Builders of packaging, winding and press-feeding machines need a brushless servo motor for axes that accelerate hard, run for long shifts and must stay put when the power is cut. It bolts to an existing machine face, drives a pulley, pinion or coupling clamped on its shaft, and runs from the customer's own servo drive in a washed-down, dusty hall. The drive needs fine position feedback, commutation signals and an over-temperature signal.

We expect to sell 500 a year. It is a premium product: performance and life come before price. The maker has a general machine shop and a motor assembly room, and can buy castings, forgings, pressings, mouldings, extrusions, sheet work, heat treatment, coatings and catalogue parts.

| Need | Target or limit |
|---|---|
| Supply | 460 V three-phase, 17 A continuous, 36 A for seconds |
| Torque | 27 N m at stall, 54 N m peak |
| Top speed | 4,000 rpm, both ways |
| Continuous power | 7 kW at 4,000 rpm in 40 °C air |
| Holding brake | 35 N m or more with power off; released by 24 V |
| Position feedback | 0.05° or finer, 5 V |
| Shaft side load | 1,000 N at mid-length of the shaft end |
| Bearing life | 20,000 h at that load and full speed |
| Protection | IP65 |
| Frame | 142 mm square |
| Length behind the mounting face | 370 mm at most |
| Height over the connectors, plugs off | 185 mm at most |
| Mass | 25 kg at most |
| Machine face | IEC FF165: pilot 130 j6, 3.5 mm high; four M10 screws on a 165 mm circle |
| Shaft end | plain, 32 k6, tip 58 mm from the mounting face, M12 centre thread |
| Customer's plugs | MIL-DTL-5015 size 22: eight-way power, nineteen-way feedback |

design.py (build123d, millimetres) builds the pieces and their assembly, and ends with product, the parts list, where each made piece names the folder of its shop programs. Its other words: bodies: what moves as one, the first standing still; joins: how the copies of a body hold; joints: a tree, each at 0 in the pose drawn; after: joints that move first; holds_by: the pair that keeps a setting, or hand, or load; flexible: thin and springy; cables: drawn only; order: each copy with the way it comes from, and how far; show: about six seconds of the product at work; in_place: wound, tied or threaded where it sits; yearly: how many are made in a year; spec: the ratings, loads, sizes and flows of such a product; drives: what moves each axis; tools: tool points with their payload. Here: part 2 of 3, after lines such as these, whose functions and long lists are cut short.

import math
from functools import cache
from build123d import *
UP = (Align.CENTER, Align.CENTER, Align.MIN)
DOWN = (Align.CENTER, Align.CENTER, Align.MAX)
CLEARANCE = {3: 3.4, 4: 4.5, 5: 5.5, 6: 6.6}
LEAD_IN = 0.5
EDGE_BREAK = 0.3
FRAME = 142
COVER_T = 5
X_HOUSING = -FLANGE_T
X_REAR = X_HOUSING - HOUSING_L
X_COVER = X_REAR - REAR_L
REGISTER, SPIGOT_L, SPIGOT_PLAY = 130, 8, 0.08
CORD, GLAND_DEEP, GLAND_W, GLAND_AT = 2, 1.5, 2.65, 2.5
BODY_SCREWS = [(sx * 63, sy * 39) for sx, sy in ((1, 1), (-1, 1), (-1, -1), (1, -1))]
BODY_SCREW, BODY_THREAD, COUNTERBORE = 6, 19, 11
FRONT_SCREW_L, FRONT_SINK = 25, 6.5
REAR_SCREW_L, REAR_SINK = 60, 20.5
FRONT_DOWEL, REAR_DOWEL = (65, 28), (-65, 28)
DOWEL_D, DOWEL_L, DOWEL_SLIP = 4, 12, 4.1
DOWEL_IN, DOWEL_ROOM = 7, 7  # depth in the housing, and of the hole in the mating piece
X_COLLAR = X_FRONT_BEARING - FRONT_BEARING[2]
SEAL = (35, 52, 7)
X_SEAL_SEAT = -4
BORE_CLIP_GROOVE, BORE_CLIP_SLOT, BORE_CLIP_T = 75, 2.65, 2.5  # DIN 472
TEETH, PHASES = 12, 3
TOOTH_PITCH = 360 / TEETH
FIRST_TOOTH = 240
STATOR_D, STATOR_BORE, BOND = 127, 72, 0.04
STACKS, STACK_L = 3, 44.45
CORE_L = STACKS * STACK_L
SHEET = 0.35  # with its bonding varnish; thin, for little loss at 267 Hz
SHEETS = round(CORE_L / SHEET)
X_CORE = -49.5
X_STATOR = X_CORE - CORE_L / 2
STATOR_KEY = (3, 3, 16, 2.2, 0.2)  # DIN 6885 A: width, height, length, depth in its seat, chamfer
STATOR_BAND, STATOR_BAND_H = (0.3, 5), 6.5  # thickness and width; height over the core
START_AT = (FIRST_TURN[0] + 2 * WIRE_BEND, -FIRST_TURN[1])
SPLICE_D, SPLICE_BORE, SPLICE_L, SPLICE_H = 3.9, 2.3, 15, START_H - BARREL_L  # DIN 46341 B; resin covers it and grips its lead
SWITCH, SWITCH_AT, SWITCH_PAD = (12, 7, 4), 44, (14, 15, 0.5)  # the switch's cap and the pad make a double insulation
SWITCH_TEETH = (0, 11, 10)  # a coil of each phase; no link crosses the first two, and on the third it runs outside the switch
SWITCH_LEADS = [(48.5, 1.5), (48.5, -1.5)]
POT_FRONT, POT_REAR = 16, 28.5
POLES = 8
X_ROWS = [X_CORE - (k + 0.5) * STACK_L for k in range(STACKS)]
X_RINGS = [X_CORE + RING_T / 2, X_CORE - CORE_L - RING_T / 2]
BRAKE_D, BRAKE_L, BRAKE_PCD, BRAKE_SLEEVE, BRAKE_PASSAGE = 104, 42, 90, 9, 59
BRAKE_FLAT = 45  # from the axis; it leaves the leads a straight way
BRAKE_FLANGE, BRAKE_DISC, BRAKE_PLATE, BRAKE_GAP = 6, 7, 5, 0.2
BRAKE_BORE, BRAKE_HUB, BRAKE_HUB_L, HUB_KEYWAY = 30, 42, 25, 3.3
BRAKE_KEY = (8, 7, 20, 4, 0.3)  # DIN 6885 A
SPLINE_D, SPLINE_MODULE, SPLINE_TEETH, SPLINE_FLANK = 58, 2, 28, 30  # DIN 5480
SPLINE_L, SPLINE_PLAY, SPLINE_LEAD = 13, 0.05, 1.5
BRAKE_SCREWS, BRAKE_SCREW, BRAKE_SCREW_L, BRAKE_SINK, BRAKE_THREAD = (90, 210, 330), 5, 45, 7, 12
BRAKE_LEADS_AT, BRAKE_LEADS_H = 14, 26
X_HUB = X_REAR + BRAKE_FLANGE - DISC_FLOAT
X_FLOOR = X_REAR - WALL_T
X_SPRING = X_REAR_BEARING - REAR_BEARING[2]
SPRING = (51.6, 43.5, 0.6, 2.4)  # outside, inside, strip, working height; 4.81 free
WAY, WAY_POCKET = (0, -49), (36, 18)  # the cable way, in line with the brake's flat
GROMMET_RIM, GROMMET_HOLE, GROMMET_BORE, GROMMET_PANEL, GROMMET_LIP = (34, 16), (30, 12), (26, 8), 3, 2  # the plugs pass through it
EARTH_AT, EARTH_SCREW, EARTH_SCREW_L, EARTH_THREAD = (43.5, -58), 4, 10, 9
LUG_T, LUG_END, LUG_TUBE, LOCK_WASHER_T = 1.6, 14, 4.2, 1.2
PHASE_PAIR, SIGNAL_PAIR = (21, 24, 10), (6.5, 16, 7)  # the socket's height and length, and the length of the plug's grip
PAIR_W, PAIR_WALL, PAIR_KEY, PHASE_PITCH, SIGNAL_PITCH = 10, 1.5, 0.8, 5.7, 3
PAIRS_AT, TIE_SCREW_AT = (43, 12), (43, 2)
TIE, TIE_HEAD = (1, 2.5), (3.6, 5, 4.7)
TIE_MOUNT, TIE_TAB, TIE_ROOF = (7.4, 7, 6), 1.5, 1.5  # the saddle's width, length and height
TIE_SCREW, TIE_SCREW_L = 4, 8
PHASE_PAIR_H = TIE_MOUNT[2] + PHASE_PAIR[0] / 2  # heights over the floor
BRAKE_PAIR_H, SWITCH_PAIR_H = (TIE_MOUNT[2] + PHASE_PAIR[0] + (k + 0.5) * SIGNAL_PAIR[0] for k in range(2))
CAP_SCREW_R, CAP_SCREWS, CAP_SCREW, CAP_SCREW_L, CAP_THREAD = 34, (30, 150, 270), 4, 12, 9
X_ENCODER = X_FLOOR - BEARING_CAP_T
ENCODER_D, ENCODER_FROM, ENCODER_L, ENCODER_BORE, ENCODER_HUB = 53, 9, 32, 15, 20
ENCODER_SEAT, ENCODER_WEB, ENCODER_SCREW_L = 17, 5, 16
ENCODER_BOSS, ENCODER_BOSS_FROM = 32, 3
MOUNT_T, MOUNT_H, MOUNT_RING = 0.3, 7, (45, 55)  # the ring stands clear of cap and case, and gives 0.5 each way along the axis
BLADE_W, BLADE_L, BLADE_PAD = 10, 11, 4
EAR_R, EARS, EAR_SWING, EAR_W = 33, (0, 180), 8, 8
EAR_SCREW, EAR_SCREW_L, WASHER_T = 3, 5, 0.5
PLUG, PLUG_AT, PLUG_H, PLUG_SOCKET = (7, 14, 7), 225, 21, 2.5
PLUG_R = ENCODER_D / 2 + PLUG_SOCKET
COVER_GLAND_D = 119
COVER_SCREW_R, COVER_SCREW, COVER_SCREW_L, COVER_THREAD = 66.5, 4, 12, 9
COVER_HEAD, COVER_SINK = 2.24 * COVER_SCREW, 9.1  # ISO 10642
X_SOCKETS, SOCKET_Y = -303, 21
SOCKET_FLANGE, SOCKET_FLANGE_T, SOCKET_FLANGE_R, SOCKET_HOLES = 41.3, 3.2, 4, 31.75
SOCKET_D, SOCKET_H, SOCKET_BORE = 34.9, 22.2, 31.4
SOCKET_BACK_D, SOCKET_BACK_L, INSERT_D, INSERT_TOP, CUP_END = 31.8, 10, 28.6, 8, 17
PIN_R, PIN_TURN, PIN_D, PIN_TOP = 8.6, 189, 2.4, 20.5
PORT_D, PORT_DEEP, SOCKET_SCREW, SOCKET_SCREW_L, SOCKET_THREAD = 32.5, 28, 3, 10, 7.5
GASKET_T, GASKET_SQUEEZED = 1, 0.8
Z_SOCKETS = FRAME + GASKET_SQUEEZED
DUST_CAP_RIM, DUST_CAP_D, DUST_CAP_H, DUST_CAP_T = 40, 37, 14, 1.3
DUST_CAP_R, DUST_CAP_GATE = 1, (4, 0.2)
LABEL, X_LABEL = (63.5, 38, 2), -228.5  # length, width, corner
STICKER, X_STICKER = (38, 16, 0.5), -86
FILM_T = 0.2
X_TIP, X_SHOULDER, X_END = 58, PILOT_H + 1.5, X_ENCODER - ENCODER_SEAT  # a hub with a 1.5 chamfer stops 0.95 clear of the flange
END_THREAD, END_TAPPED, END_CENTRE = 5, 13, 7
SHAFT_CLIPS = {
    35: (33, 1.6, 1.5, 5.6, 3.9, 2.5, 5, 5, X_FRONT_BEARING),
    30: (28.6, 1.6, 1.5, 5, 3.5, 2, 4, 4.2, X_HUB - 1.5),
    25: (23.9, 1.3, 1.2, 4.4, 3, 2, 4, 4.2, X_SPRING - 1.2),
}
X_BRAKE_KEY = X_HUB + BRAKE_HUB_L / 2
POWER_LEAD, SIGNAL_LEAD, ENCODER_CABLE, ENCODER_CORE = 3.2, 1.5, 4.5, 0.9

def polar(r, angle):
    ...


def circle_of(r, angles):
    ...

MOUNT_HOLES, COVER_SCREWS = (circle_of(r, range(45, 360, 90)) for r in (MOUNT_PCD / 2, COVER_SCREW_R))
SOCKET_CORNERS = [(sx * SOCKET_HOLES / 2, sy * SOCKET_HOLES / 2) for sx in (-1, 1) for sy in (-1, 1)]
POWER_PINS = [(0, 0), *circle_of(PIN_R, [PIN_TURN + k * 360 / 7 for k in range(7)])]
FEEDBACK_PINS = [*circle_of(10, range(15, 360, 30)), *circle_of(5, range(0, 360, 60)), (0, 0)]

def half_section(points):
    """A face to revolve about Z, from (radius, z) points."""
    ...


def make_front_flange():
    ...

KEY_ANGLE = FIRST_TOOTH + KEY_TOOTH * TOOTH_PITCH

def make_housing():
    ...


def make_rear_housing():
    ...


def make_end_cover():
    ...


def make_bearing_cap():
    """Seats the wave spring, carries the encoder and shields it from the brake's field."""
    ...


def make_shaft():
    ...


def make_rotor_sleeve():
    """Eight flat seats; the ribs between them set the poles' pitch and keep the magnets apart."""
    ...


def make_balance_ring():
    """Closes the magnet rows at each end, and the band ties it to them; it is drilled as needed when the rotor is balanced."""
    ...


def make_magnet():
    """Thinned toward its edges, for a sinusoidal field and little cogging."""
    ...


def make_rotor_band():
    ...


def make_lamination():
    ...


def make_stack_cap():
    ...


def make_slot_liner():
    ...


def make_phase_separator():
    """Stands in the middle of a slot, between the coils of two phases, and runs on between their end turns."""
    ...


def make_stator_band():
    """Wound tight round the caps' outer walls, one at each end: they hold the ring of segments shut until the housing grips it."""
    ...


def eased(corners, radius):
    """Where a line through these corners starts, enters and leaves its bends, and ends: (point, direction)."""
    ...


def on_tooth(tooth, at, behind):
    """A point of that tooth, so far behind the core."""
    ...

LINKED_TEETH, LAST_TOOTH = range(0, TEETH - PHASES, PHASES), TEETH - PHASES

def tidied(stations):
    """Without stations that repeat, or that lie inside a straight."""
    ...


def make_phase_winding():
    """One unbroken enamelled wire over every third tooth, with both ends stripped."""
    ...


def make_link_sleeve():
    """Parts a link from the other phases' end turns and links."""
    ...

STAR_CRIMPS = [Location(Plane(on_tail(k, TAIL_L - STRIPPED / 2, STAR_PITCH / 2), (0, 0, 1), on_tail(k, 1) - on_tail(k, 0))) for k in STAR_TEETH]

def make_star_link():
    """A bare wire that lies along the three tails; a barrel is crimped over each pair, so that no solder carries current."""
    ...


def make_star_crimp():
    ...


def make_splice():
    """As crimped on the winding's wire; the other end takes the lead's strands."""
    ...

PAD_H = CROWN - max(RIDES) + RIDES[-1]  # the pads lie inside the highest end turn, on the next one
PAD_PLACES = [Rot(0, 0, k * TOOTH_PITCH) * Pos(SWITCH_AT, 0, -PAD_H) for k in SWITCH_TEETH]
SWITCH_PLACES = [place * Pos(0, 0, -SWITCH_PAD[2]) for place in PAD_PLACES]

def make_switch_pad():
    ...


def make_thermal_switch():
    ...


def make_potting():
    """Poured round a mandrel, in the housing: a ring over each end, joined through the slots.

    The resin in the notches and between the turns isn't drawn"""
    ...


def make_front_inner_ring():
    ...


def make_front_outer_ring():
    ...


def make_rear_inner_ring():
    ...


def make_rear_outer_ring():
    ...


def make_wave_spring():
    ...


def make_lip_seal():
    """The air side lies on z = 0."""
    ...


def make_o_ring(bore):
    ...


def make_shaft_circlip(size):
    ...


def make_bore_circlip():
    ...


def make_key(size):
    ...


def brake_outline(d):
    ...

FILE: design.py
def make_brake_body():
    """Friction flange, three spacer sleeves and the magnet with its coil and springs; z = 0 is the mounting face."""
    magnet = BRAKE_FLANGE + BRAKE_DISC + BRAKE_PLATE + BRAKE_GAP
    with BuildPart() as body:
        for start, end in ((0, BRAKE_FLANGE), (magnet, BRAKE_L)):
            with BuildSketch(Plane.XY.offset(start)):
                add(brake_outline(BRAKE_D))
            extrude(amount=end - start)
        chamfer(body.edges().group_by(Axis.Z)[0] + body.edges().group_by(Axis.Z)[-1], LEAD_IN)
        with Locations(*circle_of(BRAKE_PCD / 2, BRAKE_SCREWS)):
            Cylinder(BRAKE_SLEEVE / 2, magnet, align=UP)
        with Locations(*[(*at, BRAKE_L) for at in circle_of(BRAKE_PCD / 2, BRAKE_SCREWS)]):
            CounterBoreHole(CLEARANCE[BRAKE_SCREW] / 2, 4.75, BRAKE_SINK)
        with Locations((BRAKE_LEADS_AT, -BRAKE_FLAT, BRAKE_LEADS_H)):  # where the leads come out
            Box(2 * SIGNAL_LEAD + 1.6, 6, 4 * SIGNAL_LEAD, mode=Mode.SUBTRACT)
    return body.part


def make_brake_armature():
    with BuildPart() as plate:
        with BuildSketch(Plane.XY.offset(BRAKE_FLANGE + BRAKE_DISC)):
            add(brake_outline(BRAKE_D - 1))
            with Locations(*circle_of(BRAKE_PCD / 2, BRAKE_SCREWS)):
                Circle(BRAKE_SLEEVE / 2 + 0.1, mode=Mode.SUBTRACT)
        extrude(amount=BRAKE_PLATE)
    return plate.part


def spline_outline(tip, play=0):
    """Teeth one module high, with straight flanks"""
    pitch, root = SPLINE_MODULE * SPLINE_TEETH / 2, tip - SPLINE_MODULE
    flank = [(r, math.pi * SPLINE_MODULE / 4 + play - (r - pitch) * math.tan(math.radians(SPLINE_FLANK))) for r in (root - 0.3, tip)]
    with BuildSketch() as outline:
        Circle(root)
        with PolarLocations(0, SPLINE_TEETH):
            Polygon(*[(r, -y) for r, y in flank], *flank[::-1], align=None)
    return outline.sketch


def make_brake_rotor():
    """The lined disc. It slides on the hub: released it stands free of both faces, and applied it is gripped on both."""
    with BuildPart() as rotor:
        with BuildSketch(Plane.XY.offset(BRAKE_FLANGE)):
            Circle((BRAKE_PCD - BRAKE_SLEEVE) / 2 - 1)
            add(spline_outline(SPLINE_D / 2, SPLINE_PLAY), mode=Mode.SUBTRACT)
        extrude(amount=BRAKE_DISC)
    return rotor.part


def make_brake_hub():
    """z = 0 is its rear face, where the teeth have a lead-in for the disc."""
    tip = SPLINE_D / 2 - 0.1 * SPLINE_MODULE
    with BuildPart() as hub:
        extrude(spline_outline(tip), amount=SPLINE_L)
        revolve(half_section([(tip - SPLINE_MODULE - 0.3, 0), (tip + 0.1, 0), (tip + 0.1, SPLINE_LEAD)]), Axis.Z, mode=Mode.SUBTRACT)
        Cylinder(BRAKE_HUB / 2, BRAKE_HUB_L, align=UP)
        Hole(BRAKE_BORE / 2)
        chamfer([e for e in hub.edges().filter_by(GeomType.CIRCLE) if abs(e.radius - BRAKE_BORE / 2) < 0.01], LEAD_IN)
        Box(BRAKE_KEY[0], BRAKE_BORE / 2 + HUB_KEYWAY, BRAKE_HUB_L, align=(Align.CENTER, Align.MIN, Align.MIN), mode=Mode.SUBTRACT)
    return hub.part


def make_encoder_mount():
    """A spring ring on four blades, two to the bearing cap and two to the case: stiff in turning, soft along and across the axis.

    The slots in its ears let the encoder turn for alignment."""
    r = MOUNT_RING[1] / 2
    with BuildPart() as mount:
        with BuildSketch(Plane.XY.offset(-MOUNT_H)):
            Circle(r)
            for turn in (0, 90):
                Rectangle(2 * r, BLADE_W, rotation=turn)
            Circle(MOUNT_RING[0] / 2, mode=Mode.SUBTRACT)
        extrude(amount=MOUNT_T)
        with PolarLocations(r, 2):
            Box(MOUNT_T, BLADE_W, MOUNT_H, align=(Align.MIN, Align.CENTER, Align.MAX))
        with Locations((0, 0, MOUNT_T - MOUNT_H)), PolarLocations(r, 2, 90):
            Box(MOUNT_T, BLADE_W, BLADE_L + MOUNT_T, align=(Align.MIN, Align.CENTER, Align.MAX))
        with BuildSketch():
            with PolarLocations(r, 2):
                Rectangle(EAR_R - r, BLADE_W, align=(Align.MIN, Align.CENTER))
            for ear in EARS:
                with BuildLine(mode=Mode.PRIVATE) as slot:
                    CenterArc((0, 0), EAR_R, ear - EAR_SWING, 2 * EAR_SWING)
                SlotArc(slot.edge(), EAR_W)
                SlotArc(slot.edge(), EAR_SCREW + 0.2, mode=Mode.SUBTRACT)
        extrude(amount=-MOUNT_T)
    return mount.part


def make_encoder_body():
    """Case with its board and keyed socket, and two pads to which the mount's blades are riveted."""
    with BuildPart() as body:
        with Locations((0, 0, -ENCODER_BOSS_FROM)):
            Cylinder(ENCODER_BOSS / 2, ENCODER_FROM - ENCODER_BOSS_FROM, align=DOWN)
        with Locations((0, 0, -ENCODER_FROM)):
            Cylinder(ENCODER_D / 2, ENCODER_L - ENCODER_FROM, align=DOWN)
        chamfer(body.edges().group_by(Axis.Z)[0], 1)
        with Locations((0, 0, -MOUNT_H - BLADE_L)):
            Box(BLADE_W, MOUNT_RING[1], BLADE_PAD, align=UP)
        Cylinder(ENCODER_HUB / 2 + 0.1, ENCODER_SEAT + ENCODER_WEB + 0.5, align=DOWN, mode=Mode.SUBTRACT)
        Hole(5.5, depth=ENCODER_L)
        with Locations(Rot(0, 0, PLUG_AT) * Pos(ENCODER_D / 2, 0, -PLUG_H)):
            Box(2 * PLUG_SOCKET, PLUG[1] + 2, PLUG[2] + 2)
            with Locations((PLUG_SOCKET, 0, 0)):
                Box(8, PLUG[1] - 2, PLUG[2] - 2, mode=Mode.SUBTRACT)
                with Locations((0, 0, PLUG[2] / 2 - 1)):
                    Box(8, 2, 2, mode=Mode.SUBTRACT)
    return body.part


def make_encoder_hub():
    with BuildPart() as hub:
        Cylinder(ENCODER_HUB / 2, ENCODER_SEAT + ENCODER_WEB, align=DOWN)
        CounterSinkHole(ENCODER_BORE / 2, ENCODER_BORE / 2 + LEAD_IN, ENCODER_SEAT, 90)
        Hole(CLEARANCE[END_THREAD] / 2)
    return hub.part


def make_encoder_plug():
    """x = 0 lies on the socket's face."""
    with BuildPart() as plug:
        Box(*PLUG, align=(Align.MIN, Align.CENTER, Align.CENTER))
        fillet(plug.edges().group_by(Axis.X)[-1], 0.8)
        Box(3.8, PLUG[1] - 2.1, PLUG[2] - 2.1, align=(Align.MAX, Align.CENTER, Align.CENTER))
        with Locations((0, 0, PLUG[2] / 2 - 1.1)):  # key
            Box(3.8, 1.9, 2, align=(Align.MAX, Align.CENTER, Align.CENTER))
    return plug.part


def socket_flange(bore):
    with BuildSketch() as flange:
        RectangleRounded(SOCKET_FLANGE, SOCKET_FLANGE, SOCKET_FLANGE_R)
        Circle(bore / 2, mode=Mode.SUBTRACT)
        with Locations(*SOCKET_CORNERS):
            Circle(CLEARANCE[SOCKET_SCREW] / 2, mode=Mode.SUBTRACT)
    return flange.sketch


def make_receptacle_shell():
    outside = [(SOCKET_BACK_D / 2 - LEAD_IN, -SOCKET_BACK_L), (SOCKET_BACK_D / 2, LEAD_IN - SOCKET_BACK_L), (SOCKET_BACK_D / 2, 0), (SOCKET_D / 2, 0), (SOCKET_D / 2, SOCKET_H - 0.8), (SOCKET_D / 2 - 0.8, SOCKET_H)]
    inside = [(SOCKET_BORE / 2, SOCKET_H), (SOCKET_BORE / 2, INSERT_TOP), (INSERT_D / 2, INSERT_TOP), (INSERT_D / 2, -SOCKET_BACK_L)]
    with BuildPart() as shell:
        extrude(socket_flange(INSERT_D), amount=SOCKET_FLANGE_T)
        chamfer(shell.faces().sort_by(Axis.Z)[-1].outer_wire().edges(), EDGE_BREAK)
        revolve(half_section(outside + inside), Axis.Z)
        with Locations((-SOCKET_BORE / 2 + 0.6, 0, INSERT_TOP)):  # key
            Box(2.4, 2.6, SOCKET_H - INSERT_TOP - 0.8, align=UP)
    return shell.part


def make_power_insert():
    with BuildPart() as insert:
        with BuildSketch(Plane.XY.offset(-SOCKET_BACK_L)):
            Circle(INSERT_D / 2)
            with Locations(*POWER_PINS):
                Circle(PIN_D / 2, mode=Mode.SUBTRACT)
        extrude(amount=SOCKET_BACK_L + INSERT_TOP)
    return insert.part


def make_power_pin():
    """A size 12 contact with its solder cup."""
    with BuildPart() as pin:
        with Locations((0, 0, PIN_TOP)):
            Cylinder(PIN_D / 2, PIN_TOP + SOCKET_BACK_L, align=DOWN)
        fillet(pin.edges().group_by(Axis.Z)[-1], PIN_D / 2 - 0.2)
        with Locations((0, 0, -CUP_END)):
            Cylinder(2.1, CUP_END - SOCKET_BACK_L, align=UP)
            Cylinder(1.7, 5, align=UP, mode=Mode.SUBTRACT)
    return pin.part


def make_feedback_insert():
    """With its nineteen size 16 contacts"""
    with BuildPart() as insert:
        with Locations((0, 0, INSERT_TOP)):
            Cylinder(INSERT_D / 2, SOCKET_BACK_L + INSERT_TOP, align=DOWN)
        with Locations(*[(*at, -CUP_END) for at in FEEDBACK_PINS]):
            Cylinder(0.8, CUP_END + PIN_TOP, align=UP)
            Cylinder(1.3, CUP_END, align=UP)
    return insert.part


def make_gasket():
    with BuildPart() as gasket:
        extrude(socket_flange(SOCKET_BACK_D + 0.2), amount=GASKET_T / 2, both=True)
    return gasket.part


def make_dust_cap():
    """z = 0 lies on the receptacle's rim."""
    with BuildPart() as cap:
        Cylinder(DUST_CAP_RIM / 2, DUST_CAP_T, align=UP)
        fillet(cap.edges().group_by(Axis.Z)[-1], DUST_CAP_R)
        with Locations((0, 0, DUST_CAP_T)):
            Hole(DUST_CAP_GATE[0] / 2, depth=DUST_CAP_GATE[1])
        Cone(DUST_CAP_D / 2, DUST_CAP_RIM / 2 - LEAD_IN, DUST_CAP_H - DUST_CAP_T, align=DOWN)
        Cylinder(SOCKET_D / 2 - 0.02, DUST_CAP_H, align=DOWN, mode=Mode.SUBTRACT)
        chamfer(cap.edges().group_by(Axis.Z)[0].sort_by(SortBy.RADIUS)[0], LEAD_IN)
    return cap.part


def film_outline(size):
    with BuildSketch() as outline:
        RectangleRounded(*size)
    return outline.sketch


def film(size):
    with BuildPart() as label:
        extrude(film_outline(size), amount=FILM_T)
    return label.part


def make_rating_label():
    return film(LABEL)


def make_inspection_sticker():
    return film(STICKER)


def make_grommet():
    with BuildPart() as grommet:
        with BuildSketch(Plane.XY, Plane.XY.offset(-GROMMET_PANEL - GROMMET_LIP)):
            SlotOverall(*GROMMET_RIM)
        extrude(amount=GROMMET_LIP)
        fillet(grommet.edges().filter_by(Plane.XY), 0.4 * GROMMET_LIP)
        with BuildSketch():
            SlotOverall(*GROMMET_HOLE)
        extrude(amount=-GROMMET_PANEL)
        with BuildSketch():
            SlotOverall(*GROMMET_BORE)
        extrude(amount=GROMMET_PANEL + GROMMET_LIP, both=True, mode=Mode.SUBTRACT)
    return grommet.part


def plug_outline(pair, play=0):
    """Across the plug, with its key rib."""
    wide, high = PAIR_W - 2 * PAIR_WALL + play, pair[0] - 2 * PAIR_WALL + play
    with BuildSketch(Plane.XZ) as outline:
        RectangleRounded(wide, high, PAIR_KEY / 2)
        with Locations((wide / 2, 0)):
            Rectangle(2 * PAIR_KEY, 2 * PAIR_KEY + play)
    return outline.sketch


def make_socket(pair):
    """It lies along Y, and is open toward -Y."""
    high, long, grip = pair
    with BuildPart() as socket:
        Box(PAIR_W, long, high)
        with Locations((0, -long / 2, 0)):
            add(extrude(plug_outline(pair, 0.1), amount=grip, both=True, mode=Mode.PRIVATE), mode=Mode.SUBTRACT)
    return socket.part


def make_plug(pair):
    """As it sits in its socket, half in and half out."""
    _, long, grip = pair
    with BuildPart() as plug:
        extrude(Pos(0, -long / 2, 0) * plug_outline(pair), amount=grip, both=True)
        chamfer(plug.edges().group_by(Axis.Y)[-1], EDGE_BREAK)
    return plug.part


def make_tie_mount():
    """z = 0 lies on the floor, under the saddle."""
    wide, long, high = TIE_MOUNT
    screw = TIE_SCREW_AT[1] - PAIRS_AT[1]
    with BuildPart() as mount:
        with BuildSketch():
            with Locations((0, screw / 2)):
                SlotCenterToCenter(-screw, wide, rotation=90)
            with Locations((0, screw)):
                Circle(CLEARANCE[TIE_SCREW] / 2, mode=Mode.SUBTRACT)
        extrude(amount=-TIE_TAB)
        Box(wide, long, high, align=DOWN)
        with Locations((0, 0, TIE_ROOF - high)):
            Box(wide, TIE[1] + 1, 2 * TIE[0], align=UP, mode=Mode.SUBTRACT)
    return mount.part


def make_cable_tie():
    """Through the mount's saddle and round the three sockets; z = 0 lies on the floor."""
    top = SWITCH_PAIR_H + SIGNAL_PAIR[0] / 2
    side = [(TIE_MOUNT[0] / 2, TIE_ROOF - TIE_MOUNT[2]), (PAIR_W / 2, -TIE_MOUNT[2]), (PAIR_W / 2, -top)]
    with BuildPart() as tie:
        with BuildSketch(Plane.XZ):
            bundle = Polygon(*[(-x, z) for x, z in side], *side[::-1], align=None)
            offset(amount=TIE[0])
            add(bundle, mode=Mode.SUBTRACT)
        extrude(amount=TIE[1] / 2, both=True)
        with Locations((PAIR_W / 2, 0, -BRAKE_PAIR_H)):
            Box(*TIE_HEAD, align=(Align.MIN, Align.CENTER, Align.CENTER))
    return tie.part


def make_earth_lug():
    palm, barrel = 8, 7
    with BuildPart() as lug:
        with BuildSketch():
            Circle(palm / 2)
            with Locations((palm / 4, 0)):
                Rectangle(palm / 2 + 0.2, palm)
            Circle(4.3 / 2, mode=Mode.SUBTRACT)
        extrude(amount=LUG_T)
        for x, wide, high, corner in ((palm / 2, palm, LUG_T, 0.2 * LUG_T), (LUG_END - barrel, LUG_TUBE, LUG_TUBE, LUG_TUBE / 2 - 0.02)):
            with BuildSketch(Plane.YZ.offset(x)):
                with Locations((0, high / 2)):
                    RectangleRounded(wide, high, corner)
        loft()
        for d, mode in ((LUG_TUBE, Mode.ADD), (2.6, Mode.SUBTRACT)):
            with Locations((LUG_END - barrel / 2, 0, LUG_TUBE / 2)):
                Cylinder(d / 2, barrel, rotation=(0, 90, 0), mode=mode)
    return lug.part


def make_cap_screw(d, long):
    """ISO 4762"""
    head, key = {3: (5.5, 2.5), 4: (7, 3), 5: (8.5, 4), 6: (10, 5)}[d]
    with BuildPart() as screw:
        Cylinder(head / 2, d, align=UP)
        Cylinder(d / 2, long, align=DOWN)
        chamfer(screw.edges().group_by(Axis.Z)[0] + screw.edges().group_by(Axis.Z)[-1], 0.1 * d)
        with BuildSketch(Plane.XY.offset(d)):
            RegularPolygon(key / 2, 6, major_radius=False)
        extrude(amount=-0.55 * d, mode=Mode.SUBTRACT)
    return screw.part


def make_cover_screw():
    """ISO 10642"""
    with BuildPart() as screw:
        Cone(COVER_SCREW / 2, COVER_HEAD / 2, (COVER_HEAD - COVER_SCREW) / 2, align=DOWN)
        Cylinder(COVER_SCREW / 2, COVER_SCREW_L, align=DOWN)
        chamfer(screw.edges().group_by(Axis.Z)[0], 0.1 * COVER_SCREW)
        with BuildSketch():
            RegularPolygon(1.25, 6, major_radius=False)
        extrude(amount=-1.8, mode=Mode.SUBTRACT)
    return screw.part


def make_washer():
    """ISO 7089 M3"""
    with BuildPart() as washer:
        Cylinder(3.5, WASHER_T, align=UP)
        Hole(1.6)
    return washer.part


def make_lock_washer():
    """DIN 7980 M4, pressed flat"""
    with BuildPart() as washer:
        Cylinder(3.5, LOCK_WASHER_T, align=UP)
        Hole(3.5 - LOCK_WASHER_T)
        with Locations(Location((3.5, 0, LOCK_WASHER_T / 2), (30, 0, 0))):
            Box(3.5, 0.25, 4 * LOCK_WASHER_T, mode=Mode.SUBTRACT)
    return washer.part


def make_dowel():
    with BuildPart() as dowel:
        Cylinder(DOWEL_D / 2, DOWEL_L, align=UP)
        chamfer(dowel.edges().filter_by(GeomType.CIRCLE), 0.4)
    return dowel.part


AXIS = Location(Plane((0, 0, FRAME / 2), (0, 1, 0), (1, 0, 0)))
REARWARD = Rot(180, 0, 0)


def along(x, at=(0, 0), turn=0):
    """A place x along the motor's axis."""
    return AXIS * Pos(*at, x) * Rot(0, 0, turn)


def on_socket(side, at=(0, 0), z=0):
    """A place on the power (1) or the feedback (-1) receptacle."""
    return Pos(X_SOCKETS + at[0], side * SOCKET_Y + at[1], Z_SOCKETS + z)


def key_place(size, d, x, angle):
    """In its seat in a round of that diameter."""
    return along(x, turn=angle) * Location(Plane((d / 2 - size[3], 0, 0), (0, 0, 1), (1, 0, 0)))


STATOR = along(X_STATOR, turn=FIRST_TOOTH)
SEGMENTS = [STATOR * Rot(0, 0, k * TOOTH_PITCH) for k in range(TEETH)]
GLAND_MIDDLE = GLAND_AT + GLAND_W / 2
PHASE_PLACE = along(X_FLOOR - PHASE_PAIR_H, PAIRS_AT)
# The brake's leads end in a socket and the switch's in a plug, so that the two can't be swapped
SIGNAL_PLACES = [along(X_FLOOR - BRAKE_PAIR_H, PAIRS_AT, 180), along(X_FLOOR - SWITCH_PAIR_H, PAIRS_AT)]

if __name__ == "__main__":
    lamination, stack_cap, liner, phase = make_lamination(), make_stack_cap(), make_slot_liner(), make_phase_winding()
    separator, link_sleeve, stator_band, star_crimp = make_phase_separator(), make_link_sleeve(), make_stator_band(), make_star_crimp()
    magnet, balance_ring, signal_socket, signal_plug = make_magnet(), make_balance_ring(), make_socket(SIGNAL_PAIR), make_plug(SIGNAL_PAIR)
    shell, gasket, pin, splice = make_receptacle_shell(), make_gasket(), make_power_pin(), make_splice()
    dowel, washer, cover_screw = make_dowel(), make_washer(), make_cover_screw()
    switch_pad, thermal_switch = make_switch_pad(), make_thermal_switch()
    screw = cache(make_cap_screw)
    assembly = Compound(children=[
        along(X_HOUSING) * make_housing(),  # Housing-1
        along(0) * make_front_flange(),  # Front flange-1
        along(X_REAR) * make_rear_housing(),  # Rear housing-1
        along(X_COVER) * make_end_cover(),  # End cover-1
        along(0) * make_shaft(),  # Shaft-1
        along(X_STATOR) * make_rotor_sleeve(),  # Rotor sleeve-1
        *[along(x) * balance_ring for x in X_RINGS],  # Balance ring
        *[along(x, turn=k * 360 / POLES) * magnet for x in X_ROWS for k in range(0, POLES, 2)],  # North magnet
        *[along(x, turn=k * 360 / POLES) * magnet for x in X_ROWS for k in range(1, POLES, 2)],  # South magnet
        along(X_STATOR) * make_rotor_band(),  # Rotor band-1
        *[place * Rot(tilt, 0, 0) * Pos(0, 0, CORE_L / 2) * stack_cap for place in SEGMENTS for tilt in (0, 180)],  # Stack cap
        *[place * Rot(tilt, 0, 0) * liner for place in SEGMENTS for tilt in (0, 180)],  # Slot liner
        *[place * phase for place in SEGMENTS[:PHASES]],  # Phase winding
        *[place * link_sleeve for place in SEGMENTS[:LAST_TOOTH]],  # Link sleeve
        *[place * separator for place in SEGMENTS],  # Phase separator
        *[STATOR * Rot(tilt, 0, 0) * Pos(0, 0, CORE_L / 2 + STATOR_BAND_H) * stator_band for tilt in (0, 180)],  # Stator band
        key_place(STATOR_KEY, STATOR_D, X_CORE - CORE_L + STATOR_KEY[2], KEY_ANGLE) * make_key(STATOR_KEY),  # Stator key-1
        STATOR * make_star_link(),  # Star link-1
        *[STATOR * place * star_crimp for place in STAR_CRIMPS],  # Star crimp
        *[STATOR * Pos(on_tooth(k, START_AT, SPLICE_H)) * splice for k in range(PHASES)],  # Splice
        *[STATOR * place * switch_pad for place in PAD_PLACES],  # Switch pad
        *[STATOR * place * thermal_switch for place in SWITCH_PLACES],  # Thermal switch
        STATOR * make_potting(),  # Potting-1
        along(X_COLLAR) * make_front_outer_ring(),  # Front bearing outer ring-1
        along(X_COLLAR) * make_front_inner_ring(),  # Front bearing inner ring-1
        along(X_COLLAR - BORE_CLIP_T) * make_bore_circlip(),  # Bore circlip-1
        along(SHAFT_CLIPS[35][-1]) * make_shaft_circlip(35),  # Front circlip-1
        along(X_SEAL_SEAT + SEAL[2]) * REARWARD * make_lip_seal(),  # Lip seal-1
        *[along(x) * make_o_ring(REGISTER - 2 * GLAND_DEEP) for x in (X_HOUSING - GLAND_MIDDLE, X_REAR + GLAND_MIDDLE)],  # Body O-ring
        along(X_COVER + GLAND_DEEP / 2) * make_o_ring(COVER_GLAND_D),  # Cover O-ring-1
        along(X_HOUSING - DOWEL_IN, FRONT_DOWEL) * dowel,  # Dowel-1
        along(X_REAR + DOWEL_IN - DOWEL_L, REAR_DOWEL) * dowel,  # Dowel-2
        *[along(-FRONT_SINK, at) * screw(BODY_SCREW, FRONT_SCREW_L) for at in BODY_SCREWS],  # Front screw
        *[along(X_COVER + REAR_SINK, at) * REARWARD * screw(BODY_SCREW, REAR_SCREW_L) for at in BODY_SCREWS],  # Rear screw
        along(X_REAR) * make_brake_body(),  # Brake body-1
        along(X_REAR) * make_brake_armature(),  # Brake armature-1
        along(X_REAR) * make_brake_rotor(),  # Brake rotor-1
        along(X_HUB) * make_brake_hub(),  # Brake hub-1
        key_place(BRAKE_KEY, BRAKE_BORE, X_BRAKE_KEY, 90) * make_key(BRAKE_KEY),  # Brake key-1
        along(SHAFT_CLIPS[30][-1]) * make_shaft_circlip(30),  # Hub circlip-1
        *[along(X_REAR + BRAKE_L - BRAKE_SINK, at) * screw(BRAKE_SCREW, BRAKE_SCREW_L) for at in circle_of(BRAKE_PCD / 2, BRAKE_SCREWS)],  # Brake screw
        along(X_SPRING) * make_rear_outer_ring(),  # Rear bearing outer ring-1
        along(X_SPRING) * make_rear_inner_ring(),  # Rear bearing inner ring-1
        along(SHAFT_CLIPS[25][-1]) * make_shaft_circlip(25),  # Rear circlip-1
        along(X_SPRING - SPRING[3]) * make_wave_spring(),  # Wave spring-1
        along(X_FLOOR) * make_bearing_cap(),  # Bearing cap-1
        *[along(X_ENCODER, at) * REARWARD * screw(CAP_SCREW, CAP_SCREW_L) for at in circle_of(CAP_SCREW_R, CAP_SCREWS)],  # Bearing cap screw
        along(X_ENCODER) * make_encoder_body(),  # Encoder body-1
        along(X_ENCODER) * make_encoder_mount(),  # Encoder mount-1
        along(X_ENCODER) * make_encoder_hub(),  # Encoder hub-1
        along(X_END - ENCODER_WEB) * REARWARD * screw(END_THREAD, ENCODER_SCREW_L),  # Encoder screw-1
        *[along(X_ENCODER - MOUNT_T, at) * REARWARD * washer for at in circle_of(EAR_R, EARS)],  # Mount washer
        *[along(X_ENCODER - MOUNT_T - WASHER_T, at) * REARWARD * screw(EAR_SCREW, EAR_SCREW_L) for at in circle_of(EAR_R, EARS)],  # Mount screw
        along(X_ENCODER - PLUG_H, turn=PLUG_AT) * Pos(PLUG_R, 0, 0) * make_encoder_plug(),  # Encoder plug-1
        along(X_FLOOR, WAY) * REARWARD * make_grommet(),  # Grommet-1

        along(X_FLOOR, polar(*EARTH_AT), EARTH_AT[1] + 90) * REARWARD * make_earth_lug(),  # Earth lug-1
        along(X_FLOOR - LUG_T, polar(*EARTH_AT)) * REARWARD * make_lock_washer(),  # Lock washer-1
        along(X_FLOOR - LUG_T - LOCK_WASHER_T, polar(*EARTH_AT)) * REARWARD * screw(EARTH_SCREW, EARTH_SCREW_L),  # Earth screw-1
        along(X_FLOOR, PAIRS_AT) * make_tie_mount(),  # Tie mount-1
        along(X_FLOOR - TIE_TAB, TIE_SCREW_AT) * REARWARD * screw(TIE_SCREW, TIE_SCREW_L),  # Tie screw-1
        along(X_FLOOR, PAIRS_AT) * make_cable_tie(),  # Power tie-1
        PHASE_PLACE * make_socket(PHASE_PAIR),  # Phase socket-1
        PHASE_PLACE * make_plug(PHASE_PAIR),  # Phase plug-1
        *[place * signal_socket for place in SIGNAL_PLACES],  # Signal socket
        *[place * signal_plug for place in SIGNAL_PLACES],  # Signal plug
        *[on_socket(side, z=-GASKET_SQUEEZED / 2) * gasket for side in (1, -1)],  # Gasket
        on_socket(1) * shell,  # Power shell-1
        on_socket(1) * make_power_insert(),  # Power insert-1
        *[on_socket(1, at) * pin for at in POWER_PINS],  # Power pin
        on_socket(-1) * shell,  # Feedback shell-1
        on_socket(-1) * make_feedback_insert(),  # Feedback insert-1
        *[on_socket(side, at, SOCKET_FLANGE_T) * screw(SOCKET_SCREW, SOCKET_SCREW_L) for side in (1, -1) for at in SOCKET_CORNERS],  # Receptacle screw
        on_socket(-1, z=SOCKET_H) * make_dust_cap(),  # Dust cap-1
        *[along(X_COVER - COVER_T + (COVER_SINK - COVER_HEAD) / 2, at) * REARWARD * cover_screw for at in COVER_SCREWS],  # Cover screw
        Pos(X_LABEL, 0, FRAME) * make_rating_label(),  # Rating label-1
        Pos(X_STICKER, 0, FRAME) * make_inspection_sticker(),  # Inspection sticker-1
        *[place * Pos(0, 0, k * SHEET - CORE_L / 2) * lamination for place in SEGMENTS for k in range(SHEETS)],  # Lamination
    ])

UNITS = {
    "front bearing": "deep groove ball bearing 6207-2RZ, 35 x 72 x 17, non-contact seals",
    "brake": "spring-applied servo holding brake 40 N m, 24 V 1 A, 104 x 42, passage 59, flange, cable flat, floating splined disc",
    "encoder": "commutating encoder 2048 lines, 8 poles, 5 V 0.15 A, blind hollow shaft 15, 53 x 32, slotted spring mount for 0.5 of end float, 120 C",
    "power": "box receptacle MS3102E22-23P, 8 pins size 12, 700 V 23 A",
    "feedback": "box receptacle MS3102E22-14P, 19 pins size 16",
}
BLACK, OLIVE, STEEL, CLIP, ARAMID = "#0d0e13 anodised", "#45473c paint", "bright steel", "blackened spring steel", "#eee6cc plastic"


def copies(name, count):
    return [f"{name}-{k + 1}" for k in range(count)]


def put(names, way, travel):
    return {"put": [names] if isinstance(names, str) else names, "from": list(way), "travel": travel}


def made(folder, material, finish):
    return {"folder": folder, "material": material, "finish": finish}


def bought(name, material, finish, grams, **more):
    return {"bought": name, "material": material, "finish": finish, "grams": grams, **more}


def radial(angle):
    return (0, *polar(1, angle))


def spot(at, x):
    """A point of the product, from its place across the axis and along it."""
    return Vector(x, at[0], FRAME / 2 + at[1])


def lead(d, finish, corners):
    """A lead through these corners, bent to more than three diameters."""
    return {"d": d, "finish": finish, "through": [["frame", list(p), list(way)] for p, way in tidied(eased(corners, 3.3 * d))]}


def cup(side, at, below=0):
    return on_socket(side, at, -CUP_END - below).position


def on_stator(tooth, at):
    return tuple(on_tooth(tooth, at, 0).rotate(Axis.Z, FIRST_TOOTH))[:2]


def pair_ends(pair, turned=False):
    """Where the leads enter a mated pair from below, and leave it above."""
    _, long, grip = pair
    return PAIRS_AT[1] - long / 2 - grip * (not turned), PAIRS_AT[1] + long / 2 + grip * turned


def through_way(d, finish, first, bore, x, across, end):
    """From its first corners past the brake's flat, straight through the grommet, and round the cavity at x to its plug or socket."""
    inward = bore[1] - WAY[1]
    return lead(d, finish, [*first, spot(bore, X_REAR - 3), spot(bore, x), spot((22 - inward / 2, bore[1]), x), spot((across, inward / 2 - 27), x), spot((across, end), x)])


def phase_leads(k, finish):
    """From the splice to the plug, and from the socket to the receptacle."""
    start, (below, above) = on_stator(k, START_AT), pair_ends(PHASE_PAIR)
    x, end = X_FLOOR - PHASE_PAIR_H + (k - 1) * PHASE_PITCH, cup(1, POWER_PINS[7 - k])
    first = [spot(start, X_CORE - CORE_L - SPLICE_H - SPLICE_L), spot(start, X_REAR + BRAKE_L), spot((10 * (k - 1), WAY[1] - 4), X_REAR + 10)]
    return [
        through_way(POWER_LEAD, finish, first, (4 * (k - 1), WAY[1] - 2.2), x, PAIRS_AT[0], below),
        lead(POWER_LEAD, finish, [spot((PAIRS_AT[0], above), x), spot((PAIRS_AT[0], above + 6), x), cup(1, POWER_PINS[7 - k], 7), end]),
    ]


def signal_leads(k, finish, first, aside, high, turned, corners, pin):
    """Lead k of a pair, the inner one first: to its plug, or its socket if turned, and on through these corners to a pin of the power receptacle."""
    x, across, (below, above) = X_FLOOR - high, PAIRS_AT[0] + (k - 0.5) * SIGNAL_PITCH, pair_ends(SIGNAL_PAIR, turned)
    return [
        through_way(SIGNAL_LEAD, finish, first, (aside, WAY[1] + 2.7 - 1.8 * k), x, across, below),
        lead(SIGNAL_LEAD, finish, [spot((across, above), x), spot((across, above + 5 + 2 * k), x), *corners, cup(1, POWER_PINS[pin], 6), cup(1, POWER_PINS[pin])]),
    ]


def brake_leads(k, finish):
    across, x = BRAKE_LEADS_AT + 1.7 * (k - 0.5), X_REAR + BRAKE_LEADS_H
    first = [spot((across, 3 - BRAKE_FLAT), x), spot((across, -BRAKE_FLAT - 2 - 1.5 * k), x - 2)]
    return signal_leads(k, finish, first, 5, BRAKE_PAIR_H, True, [spot((22 + 2 * k, 39 + 3 * k), X_FLOOR - BRAKE_PAIR_H)], 2 - k)


X_SWITCH = X_STATOR - PAD_H - SWITCH_PAD[2] - SWITCH[2]  # where the switches' leads come out
X_LOOP = X_CORE - CORE_L - POT_REAR - 5.2  # between the resin and the brake


def switch_links():
    """From switch to switch, behind the resin."""
    ends = [(on_stator(a, SWITCH_LEADS[1]), on_stator(b, SWITCH_LEADS[0])) for a, b in zip(SWITCH_TEETH, SWITCH_TEETH[1:])]
    return [lead(SIGNAL_LEAD, "white silicone", [spot(a, X_SWITCH), spot(a, X_LOOP), spot(b, X_LOOP), spot(b, X_SWITCH)]) for a, b in ends]


def switch_leads(k):
    """From the first switch straight past the brake's flat, and from the last one round the outside of the others."""
    at = on_stator(SWITCH_TEETH[-k], SWITCH_LEADS[k])
    ways = [
        [spot(at, X_CORE - CORE_L - POT_REAR - 2), spot((-20, -BRAKE_FLAT - 2), X_REAR + BRAKE_L)],
        [*[spot(p, X_LOOP) for p in (at, (-57, -8), (-44, -33), (-30.5, -47.5))], spot((-20, -BRAKE_FLAT - 3.3), X_REAR + 35)],
    ]
    first = [spot(at, X_SWITCH), *ways[k]]
    corners = [spot((8 + 3 * k, 33 + 3 * k), X_FLOOR - SWITCH_PAIR_H), spot((8 + 3 * k, 33 + 3 * k), X_SOCKETS + 8 - 6 * k)]
    return signal_leads(k, "white silicone", first, -5, SWITCH_PAIR_H, False, corners, 4 - k)


def earth_lead():
    way, end = Vector(radial(EARTH_AT[1] + 90)), cup(1, POWER_PINS[0])
    lug = spot(polar(*EARTH_AT), X_FLOOR - LUG_TUBE / 2) + way * LUG_END
    return lead(POWER_LEAD, "#7fae2e silicone", [lug, lug + way * 10, spot((32, -5), end.X), spot((32, 14), end.X), cup(1, POWER_PINS[0], 24), end])


def encoder_leads():
    """The jacketed cable keeps to the feedback side; its twelve cores fan out to the outer ring of pins."""
    way, x = Vector(radial(PLUG_AT - 90)), X_ENCODER - PLUG_H
    plug = spot(polar(PLUG_R + PLUG[0] / 2, PLUG_AT), x) + way * PLUG[1] / 2
    cable = lead(ENCODER_CABLE, "grey plastic", [plug, plug + way * 22, spot((-41, 18), x), cup(-1, (0, 0), 27), cup(-1, (0, 0), 14)])
    hearts = [(0.16 * a, 0.16 * b) for a, b in FEEDBACK_PINS]
    cores = [lead(ENCODER_CORE, "blue plastic", [cup(-1, a, 14), cup(-1, a, 12), cup(-1, b, 2), cup(-1, b)]) for a, b in zip(hearts, FEEDBACK_PINS[:12])]
    return [cable, *cores]


FRONT, REAR, TOP = (1, 0, 0), (-1, 0, 0), (0, 0, 1)
RELEASED = {"brake release": BRAKE_GAP, "disc float": BRAKE_GAP / 2}
OUTPUT = [(X_TIP + X_SHOULDER) / 2, 0, FRAME / 2]
NORTH, SOUTH = copies("North magnet", STACKS * POLES // 2), copies("South magnet", STACKS * POLES // 2)
RINGS, BANDS, SEPARATORS = copies("Balance ring", 2), copies("Stator band", 2), copies("Phase separator", TEETH)
LINK_SLEEVES, BARRELS = copies("Link sleeve", LAST_TOOTH), copies("Star crimp", PHASES)
PADS, SWITCHES = copies("Switch pad", PHASES), copies("Thermal switch", PHASES)
CAPS, LINERS, WINDINGS, SPLICES = copies("Stack cap", 2 * TEETH), copies("Slot liner", 2 * TEETH), copies("Phase winding", PHASES), copies("Splice", PHASES)
LAMINATIONS = copies("Lamination", TEETH * SHEETS)
STACKED = [LAMINATIONS[k * SHEETS:(k + 1) * SHEETS] for k in range(TEETH)]
FRONT_RINGS, REAR_RINGS = (["Front bearing outer ring-1", "Front bearing inner ring-1"], ["Rear bearing outer ring-1", "Rear bearing inner ring-1"])
BRAKE, ENCODER = ["Brake body-1", "Brake armature-1", "Brake rotor-1"], ["Encoder body-1", "Encoder mount-1", "Encoder hub-1"]
PAIRS = {"phase pair": ("Phase socket-1", "Phase plug-1", -1), "brake pair": ("Signal socket-1", "Signal plug-1", 1), "switch pair": ("Signal socket-2", "Signal plug-2", -1)}
LOCKED = [
    ("Front screw", 4, "Housing-1"), ("Rear screw", 4, "Housing-1"), ("Encoder screw", 1, "Shaft-1"), ("Mount screw", 2, "Bearing cap-1"),
    ("Brake screw", 3, "Rear housing-1"), ("Bearing cap screw", 3, "Rear housing-1"), ("Receptacle screw", 8, "Rear housing-1"), ("Cover screw", 4, "Rear housing-1"),
    ("Tie screw", 1, "Rear housing-1"),
]


def segment_steps(k):
    angle = FIRST_TOOTH + k * TOOTH_PITCH
    return {"group": f"segment {k + 1}", "steps": [
        {"put": STACKED[k][:1]},
        *[put(sheet, FRONT, 5) for sheet in STACKED[k][1:]],
        put(CAPS[2 * k], FRONT, 10), put(CAPS[2 * k + 1], REAR, 10),
        put(LINERS[2 * k], radial(angle + 90), 12), put(LINERS[2 * k + 1], radial(angle - 90), 12),
    ]}


def phase_steps(k):
    """Its four segments stand apart while the spindle winds each in turn; the sleeves are strung on the wire beforehand."""
    return {"group": f"phase {k + 1}", "steps": [
        {"put": [f"@segment {k + 1}"]},
        *[put(f"@segment {n + 1}", radial(FIRST_TOOTH + n * TOOTH_PITCH), 30) for n in range(k + PHASES, TEETH, PHASES)],
        {"put": [WINDINGS[k]], "in_place": "wound"},
        *[{"put": [sleeve], "in_place": "threaded"} for sleeve in LINK_SLEEVES[k::PHASES]],
    ]}


def magnet_steps():
    rows = {1: SOUTH, 0: NORTH}
    return [put(rows[k % 2][row * POLES // 2 + k // 2], radial(k * 360 / POLES), 15) for row in range(STACKS) for k in range(POLES)]


product = {
    "name": "Brushless servo motor, 142 mm frame, with holding brake",
    "yearly": 500,
    "pieces": {
        "Housing": made("housing", "aluminium 6063-T6", "#454547 anodised"),
        "Front flange": made("front_flange", "aluminium 6061-T6", BLACK),
        "Rear housing": made("rear_housing", "aluminium 6061-T6", BLACK),
        "End cover": made("end_cover", "aluminium 6061-T6", BLACK),
        "Bearing cap": made("bearing_cap", "free-cutting steel 11SMnPb30", "zinc steel"),
        "Shaft": made("shaft", "alloy steel 42CrMo4", STEEL),
        "Rotor sleeve": made("rotor_sleeve", "structural steel S355", STEEL),
        "Balance ring": made("balance_ring", "stainless steel 303", "stainless steel"),
        "Lamination": made("lamination", "electrical steel M270-35A", "grey steel"),
        "Stack cap": made("stack_cap", "PBT-GF30 V0", "#cfd2b4 plastic"),
        "Phase winding": {**made("phase_winding", "copper", "copper"), "flexible": True},  # annealed, enamelled magnet wire
        "Star link": made("star_link", "copper", "copper"),
        "Rating label": made("rating_label", "PET", "white plastic"),
        "Inspection sticker": made("inspection_sticker", "PET", "#e6e4dc plastic"),
        "North magnet": bought("loaf magnet NdFeB N48UH, 22 x 5 x 44.35, north outward", "neodymium magnet", "nickel", 28.2),
        "South magnet": bought("loaf magnet NdFeB N48UH, 22 x 5 x 44.35, south outward", "neodymium magnet", "nickel", 28.2),
        "Rotor band": bought("glass banding tape with epoxy, class H, wound 0.3 thick", "glass fibre tape", "#b9b27a plastic", 17),
        "Stator band": bought("glass banding tape with epoxy, class H, 5 wide, wound 0.3 thick", "glass fibre tape", "#b9b27a plastic", 1),
        "Slot liner": bought("aramid insulating paper, type 410, 220 C, 0.25 thick, creased strip 27.8 wide", "aramid paper", ARAMID, 0.9, flexible=True),
        "Phase separator": bought("aramid insulating paper, type 410, 220 C, 0.5 thick, strip 19.7 wide", "aramid paper", ARAMID, 1.7, flexible=True),
        "Switch pad": bought("aramid insulating paper, type 410, 220 C, 0.5 thick, strip 15 wide", "aramid paper", ARAMID, 0.12, flexible=True),
        "Link sleeve": bought("varnished glass sleeving 2 x 0.5, class H, 4 kV", "glass fibre braid", "#b5782f plastic", 0.45, flexible=True),
        "Potting": bought("heat-conducting epoxy potting resin, class H", "epoxy resin", "#2f4f6f plastic", 520),
        "Splice": bought("bare crimp butt splice DIN 46341 B 2.5 mm2, 3.9 x 15", "copper, tinned", "tin", 1.15),
        "Star crimp": bought("open-barrel crimp splice for two solid wires of 1.8, serrated, 7 long", "copper, tinned", "tin", 0.95, set=True),
        "Thermal switch": bought("bimetal winding thermostat 130 C, opens when hot, contact 250 V 2.5 A, in an insulating cap for 2.5 kV, from a string of three in series", "steel in an aramid cap", "white plastic", 1.5),
        "Stator key": bought("parallel key DIN6885 A 3 x 3 x 16, steel C45", "steel C45", STEEL, 1.08),
        "Brake key": bought("parallel key DIN6885 A 8 x 7 x 20, steel C45", "steel C45", STEEL, 8.04),
        "Front bearing outer ring": bought(UNITS["front bearing"], "bearing steel 100Cr6", STEEL, 200),
        "Front bearing inner ring": bought(UNITS["front bearing"], "bearing steel 100Cr6", STEEL, 90),
        "Rear bearing outer ring": {"bought": "BEARING 6205", "grams": 88},
        "Rear bearing inner ring": {"bought": "BEARING 6205", "grams": 42},
        "Wave spring": bought("wave spring washer for bearing 6205, 51.6 x 43.5 x 0.6, 100 N", "spring steel", STEEL, 2.85, flexible=True),
        "Bore circlip": bought("bore circlip DIN 472 72 x 2.5, groove 75 x 2.65", "spring steel", CLIP, 20.1, flexible=True),
        "Front circlip": bought("shaft circlip DIN 471 35 x 1.5, groove 33 x 1.6", "spring steel", CLIP, 4.1, flexible=True),
        "Hub circlip": bought("shaft circlip DIN 471 30 x 1.5, groove 28.6 x 1.6", "spring steel", CLIP, 3.2, flexible=True),
        "Rear circlip": bought("shaft circlip DIN 471 25 x 1.2, groove 23.9 x 1.3", "spring steel", CLIP, 1.8, flexible=True),
        "Lip seal": bought("rotary shaft seal 35 x 52 x 7, type A, fkm", "rubber FKM", "brown rubber", 18),
        "Body O-ring": {"bought": "ORING 127x2", "material": "rubber FKM"},
        "Cover O-ring": {"bought": "ORING 119x2", "material": "rubber FKM"},
        "Brake body": bought(UNITS["brake"], "mild steel S235", "zinc steel", 1200),
        "Brake armature": bought(UNITS["brake"], "mild steel S235", "nitrided grey steel", 200),
        "Brake rotor": bought(UNITS["brake"], "aluminium disc with linings", "black linings", 45),
        "Brake hub": bought("splined brake hub DIN 5480 58 x 2 x 28, bore 30 H7 with keyway, 25 long", "steel C45", STEEL, 230),
        "Encoder body": bought(UNITS["encoder"], "aluminium", "aluminium", 110),
        "Encoder mount": bought(UNITS["encoder"], "stainless spring steel 301", "stainless steel", 3.5, flexible=True),
        "Encoder hub": bought(UNITS["encoder"], "stainless steel 303", "stainless steel", 30),
        "Encoder plug": bought("keyed crimp plug, 12 ways, side entry", "PBT", "white plastic", 1.5),
        "Phase socket": bought("keyed latching crimp socket, 3 ways, 5.7 pitch, 600 V 23 A, 125 C", "PA46", "black plastic", 6),
        "Phase plug": bought("keyed latching crimp plug, 3 ways, 5.7 pitch, 600 V 23 A, 125 C", "PA46", "black plastic", 4),
        "Signal socket": bought("keyed latching crimp socket, 2 ways, 3 pitch, 5 A, 125 C", "PA46", "white plastic", 1.2),
        "Signal plug": bought("keyed latching crimp plug, 2 ways, 3 pitch, 5 A, 125 C", "PA46", "white plastic", 0.6),
        "Grommet": bought("oval silicone grommet for a 30 x 12 hole, bore 26 x 8, 3 mm panel, 180 C", "silicone", "black rubber", 1.8, flexible=True),
        "Tie mount": bought("screw-down cable tie mount for M4, PA46, 150 C", "PA46", "grey plastic", 0.4),
        "Power tie": bought("cable tie 2.5 x 150, PA46, 150 C", "PA46", "grey plastic", 0.35, flexible=True),
        "Earth lug": bought("bare ring terminal 2.5 mm2, M4", "copper, tinned", "tin", 1.2),
        "Lock washer": bought("spring lock washer M4, DIN 7980, square section, 4.1 x 7 x 1.2", "zinc steel", "zinc steel", 0.19),
        "Gasket": bought("flange gasket for receptacle shell 22, 1 mm", "rubber FKM", "black rubber", 1.2),
        "Power shell": bought(UNITS["power"], "aluminium", OLIVE, 24),
        "Power insert": bought(UNITS["power"], "phenolic", "#15170f plastic", 16),
        "Power pin": bought(UNITS["power"], "brass", "silver", 1.6),
        "Feedback shell": bought(UNITS["feedback"], "aluminium", OLIVE, 24),
        "Feedback insert": bought(UNITS["feedback"], "phenolic", "#15170f plastic", 30),
        "Dust cap": bought("push-on protective cap for thread 1 3/8-18", "LDPE", "#d43c36 plastic", 4),
        "Dowel": {"bought": f"ISO2338 {DOWEL_D}x{DOWEL_L}"},
        "Front screw": {"bought": f"ISO4762 M{BODY_SCREW}x{FRONT_SCREW_L}"},
        "Rear screw": {"bought": f"ISO4762 M{BODY_SCREW}x{REAR_SCREW_L}"},
        "Brake screw": {"bought": f"ISO4762 M{BRAKE_SCREW}x{BRAKE_SCREW_L}"},
        "Bearing cap screw": {"bought": f"ISO4762 M{CAP_SCREW}x{CAP_SCREW_L}"},
        "Encoder screw": {"bought": f"ISO4762 M{END_THREAD}x{ENCODER_SCREW_L}"},
        "Mount screw": {"bought": f"ISO4762 M{EAR_SCREW}x{EAR_SCREW_L}"},
        "Mount washer": {"bought": "ISO7089 M3"},
        "Earth screw": {"bought": f"ISO4762 M{EARTH_SCREW}x{EARTH_SCREW_L}"},
        "Tie screw": {"bought": f"ISO4762 M{TIE_SCREW}x{TIE_SCREW_L}"},
        "Receptacle screw": {"bought": f"ISO4762 M{SOCKET_SCREW}x{SOCKET_SCREW_L}", "finish": "stainless steel"},
        "Cover screw": {"bought": f"ISO10642 M{COVER_SCREW}x{COVER_SCREW_L}", "finish": "stainless steel"},
    },
    "bodies": {
        "frame": ["Housing-1"],
        "rotor": [
            "Shaft-1", "Rotor sleeve-1", *RINGS, *NORTH, *SOUTH, "Rotor band-1", FRONT_RINGS[1], REAR_RINGS[1],
            "Front circlip-1", "Hub circlip-1", "Rear circlip-1", "Brake hub-1", "Brake key-1", "Encoder hub-1", "Encoder screw-1",
        ],
        "armature": ["Brake armature-1"],
        "disc": ["Brake rotor-1"],
    },
    "joints": [
        {"name": "shaft", "type": "hinge", "on": "frame", "moves": "rotor", "at": [0, 0, FRAME / 2], "axis": FRONT, "after": RELEASED},
        {"name": "brake release", "type": "slide", "on": "frame", "moves": "armature", "at": [X_HUB, 0, FRAME / 2], "axis": FRONT, "range": [0, BRAKE_GAP], "holds_by": ["Brake armature-1", "Brake body-1"]},
        {
            "name": "disc float", "type": "slide", "on": "rotor", "moves": "disc", "at": [X_HUB, 0, FRAME / 2], "axis": FRONT, "range": [0, BRAKE_GAP],
            "after": {"brake release": BRAKE_GAP}, "holds_by": ["Brake rotor-1", "Brake armature-1"],
        },
    ],
    # With the magnets at 100 C, 88 turns a phase give 27 N m at 17 A and 54 N m at 36 A; 4,000 rpm at 17 A takes 420 V
    "drives": [{"joint": "shaft", "by": ["Phase winding-1", "North magnet-1"], "rated": 27, "peak": 54, "speed": 24000, "brake": True}],
    "tools": [{"on": "Shaft-1", "at": OUTPUT, "payload_kg": 100}],  # no payload, but a belt's or pinion's side load on the shaft
    # Rails, all from the customer's drive, which also holds the stop circuit (it takes the torque off and drops the brake):
    #   460 V three-phase, 17 A (36 A for seconds): three power pins, 2.5 mm2 leads, phase socket and plug, splices, windings U, V, W, star crimps and link
    #   earth: the middle power pin, 2.5 mm2 lead, lug on the rear housing's bare floor; the core through its shrink fit; the receptacles' shells through their screws
    #   24 V 1 A from the brake output: two power pins, red and black leads, signal plug and socket, brake coil
    #   24 V 10 mA to the thermal input: two power pins, white leads, signal socket and plug, three thermal switches in series
    #   5 V 0.15 A from the feedback input: twelve feedback pins (5 V, 0 V, A, B, Z and their inverses, U, V, W, shield), cable, plug, encoder
    # Each receptacle comes to the motor with its pigtail soldered on, and the sockets and the lug pass through its port
    "cables": [
        *[cable for k, finish in enumerate(("brown silicone", "black silicone", "grey silicone")) for cable in phase_leads(k, finish)],
        earth_lead(), *brake_leads(0, "red silicone"), *brake_leads(1, "black silicone"), *switch_leads(0), *switch_leads(1), *switch_links(), *encoder_leads(),
    ],
    "spec": {
        "size": [X_TIP - X_COVER + COVER_T, FRAME, Z_SOCKETS + SOCKET_H + DUST_CAP_T],
        "grams": 22000,
        "volts": 460, "watts": 7000, "ip": 65,  # continuous at 4,000 rpm: 16.7 N m and 320 W of loss, of the 375 W that body and mounting plate shed at 40 C
        "mates": [["Front flange-1", "PCD 165"]],
        "loads": [{"joint": "shaft", "newton_metres": 54}, {"on": "Shaft-1", "newtons": 1000, "way": [0, 0, -1], "at": OUTPUT}],
    },
    "show": [
        {"move": RELEASED, "seconds": 0.4},
        {"move": {"shaft": 180}, "seconds": 1},
        {"move": {"shaft": -90}, "seconds": 1},
        {"move": {"shaft": 1440}, "seconds": 3.2, "steady": True},
        {"move": {"brake release": 0, "disc float": 0}, "seconds": 0.4},
    ],
    "order": [
        *[segment_steps(k) for k in range(TEETH)],
        *[phase_steps(k) for k in range(PHASES)],
        {"group": "stator", "steps": [
            # The wound segments are set between each other on their slack links, and a collet closes the ring
            {"put": ["@phase 1"]}, *[put(f"@phase {k + 1}", FRONT, 210) for k in range(1, PHASES)],
            put(SEPARATORS, FRONT, 168), *[{"put": [band], "in_place": "wound"} for band in BANDS], put("Stator key-1", radial(KEY_ANGLE), 10),
            put("Star link-1", REAR, 15), put(BARRELS, REAR, 15), put(SPLICES, REAR, 15),
            # Each pad slides in from the bore, under the star point's wires, and its switch follows onto it
            *[put(piece, radial(FIRST_TOOTH + k * TOOTH_PITCH + 180), 30) for k, *pair in zip(SWITCH_TEETH, PADS, SWITCHES) for piece in pair],
        ]},
        {"group": "rotor", "steps": [
            {"put": ["Shaft-1"]},
            put(RINGS[0], REAR, 270), put("Rotor sleeve-1", REAR, 265), put(RINGS[1], REAR, 130),
            *magnet_steps(), {"put": ["Rotor band-1"], "in_place": "wound"},
            put("Brake key-1", TOP, 15), put("Brake hub-1", REAR, 80), put("Hub circlip-1", REAR, 55), put(REAR_RINGS, REAR, 50), put("Rear circlip-1", REAR, 35),
        ]},
        {"group": "front end", "steps": [
            {"put": ["Front flange-1"]},
            put(FRONT_RINGS, REAR, 30), put("Bore circlip-1", REAR, 15), put("Body O-ring-1", REAR, 20),
            put("@rotor", REAR, 100), put("Front circlip-1", FRONT, 70), put("Lip seal-1", FRONT, 70),
        ]},
        {"group": "rear end", "steps": [
            {"put": ["Rear housing-1"]},
            put("Grommet-1", REAR, 50), put(BRAKE, FRONT, 20), put(copies("Brake screw", 3), FRONT, 50), put("Body O-ring-2", FRONT, 50),
        ]},
        *[{"group": name, "steps": [{"put": [socket]}, put(plug, (0, 0, way), 12)]} for name, (socket, plug, way) in PAIRS.items()],
        {"put": ["Housing-1"]},
        put("Dowel-1", FRONT, 15), put("Dowel-2", REAR, 15),
        put("@stator", FRONT, 210), {"put": ["Potting-1"], "in_place": "poured"},
        # A guide bar in the shaft's rear thread holds the rotor off the teeth until the rear housing has picked up its bearing
        put("@front end", FRONT, 336), put(copies("Front screw", 4), FRONT, 380),
        # The stator's plugs go through the grommet first, and their leads are drawn straight as the rear end follows.
        # For the last 10 the brake is released at its socket and the shaft is turned until the spline enters
        put("@rear end", REAR, 110), put(copies("Rear screw", 4), REAR, 190),
        put("Wave spring-1", REAR, 245), put("Bearing cap-1", REAR, 265), put(copies("Bearing cap screw", 3), REAR, 280),
        put("Tie mount-1", REAR, 190), put("Tie screw-1", REAR, 210),
        put(ENCODER, REAR, 300), put("Encoder screw-1", REAR, 330),
        put(copies("Mount washer", 2), REAR, 310), put(copies("Mount screw", 2), REAR, 320),
        put(copies("Gasket", 2), TOP, 10),
        put(["Power shell-1", "Power insert-1", *copies("Power pin", 8)], TOP, 35), put(["Feedback shell-1", "Feedback insert-1"], TOP, 35),
        put(copies("Receptacle screw", 8), TOP, 55),
        put("Earth lug-1", REAR, 190), put("Lock washer-1", REAR, 195), put("Earth screw-1", REAR, 210),
        *[put(f"@{name}", REAR, 210) for name in PAIRS], {"put": ["Power tie-1"], "in_place": "tied"},
        {"put": ["Encoder plug-1"], "path": [[6 * v for v in radial(PLUG_AT)], [-300, 0, 0]]},
        put("Cover O-ring-1", REAR, 340), put("End cover-1", REAR, 365), put(copies("Cover screw", 4), REAR, 385),
        put(["Rating label-1", "Inspection sticker-1"], TOP, 15), put("Dust cap-1", TOP, 65),
    ],
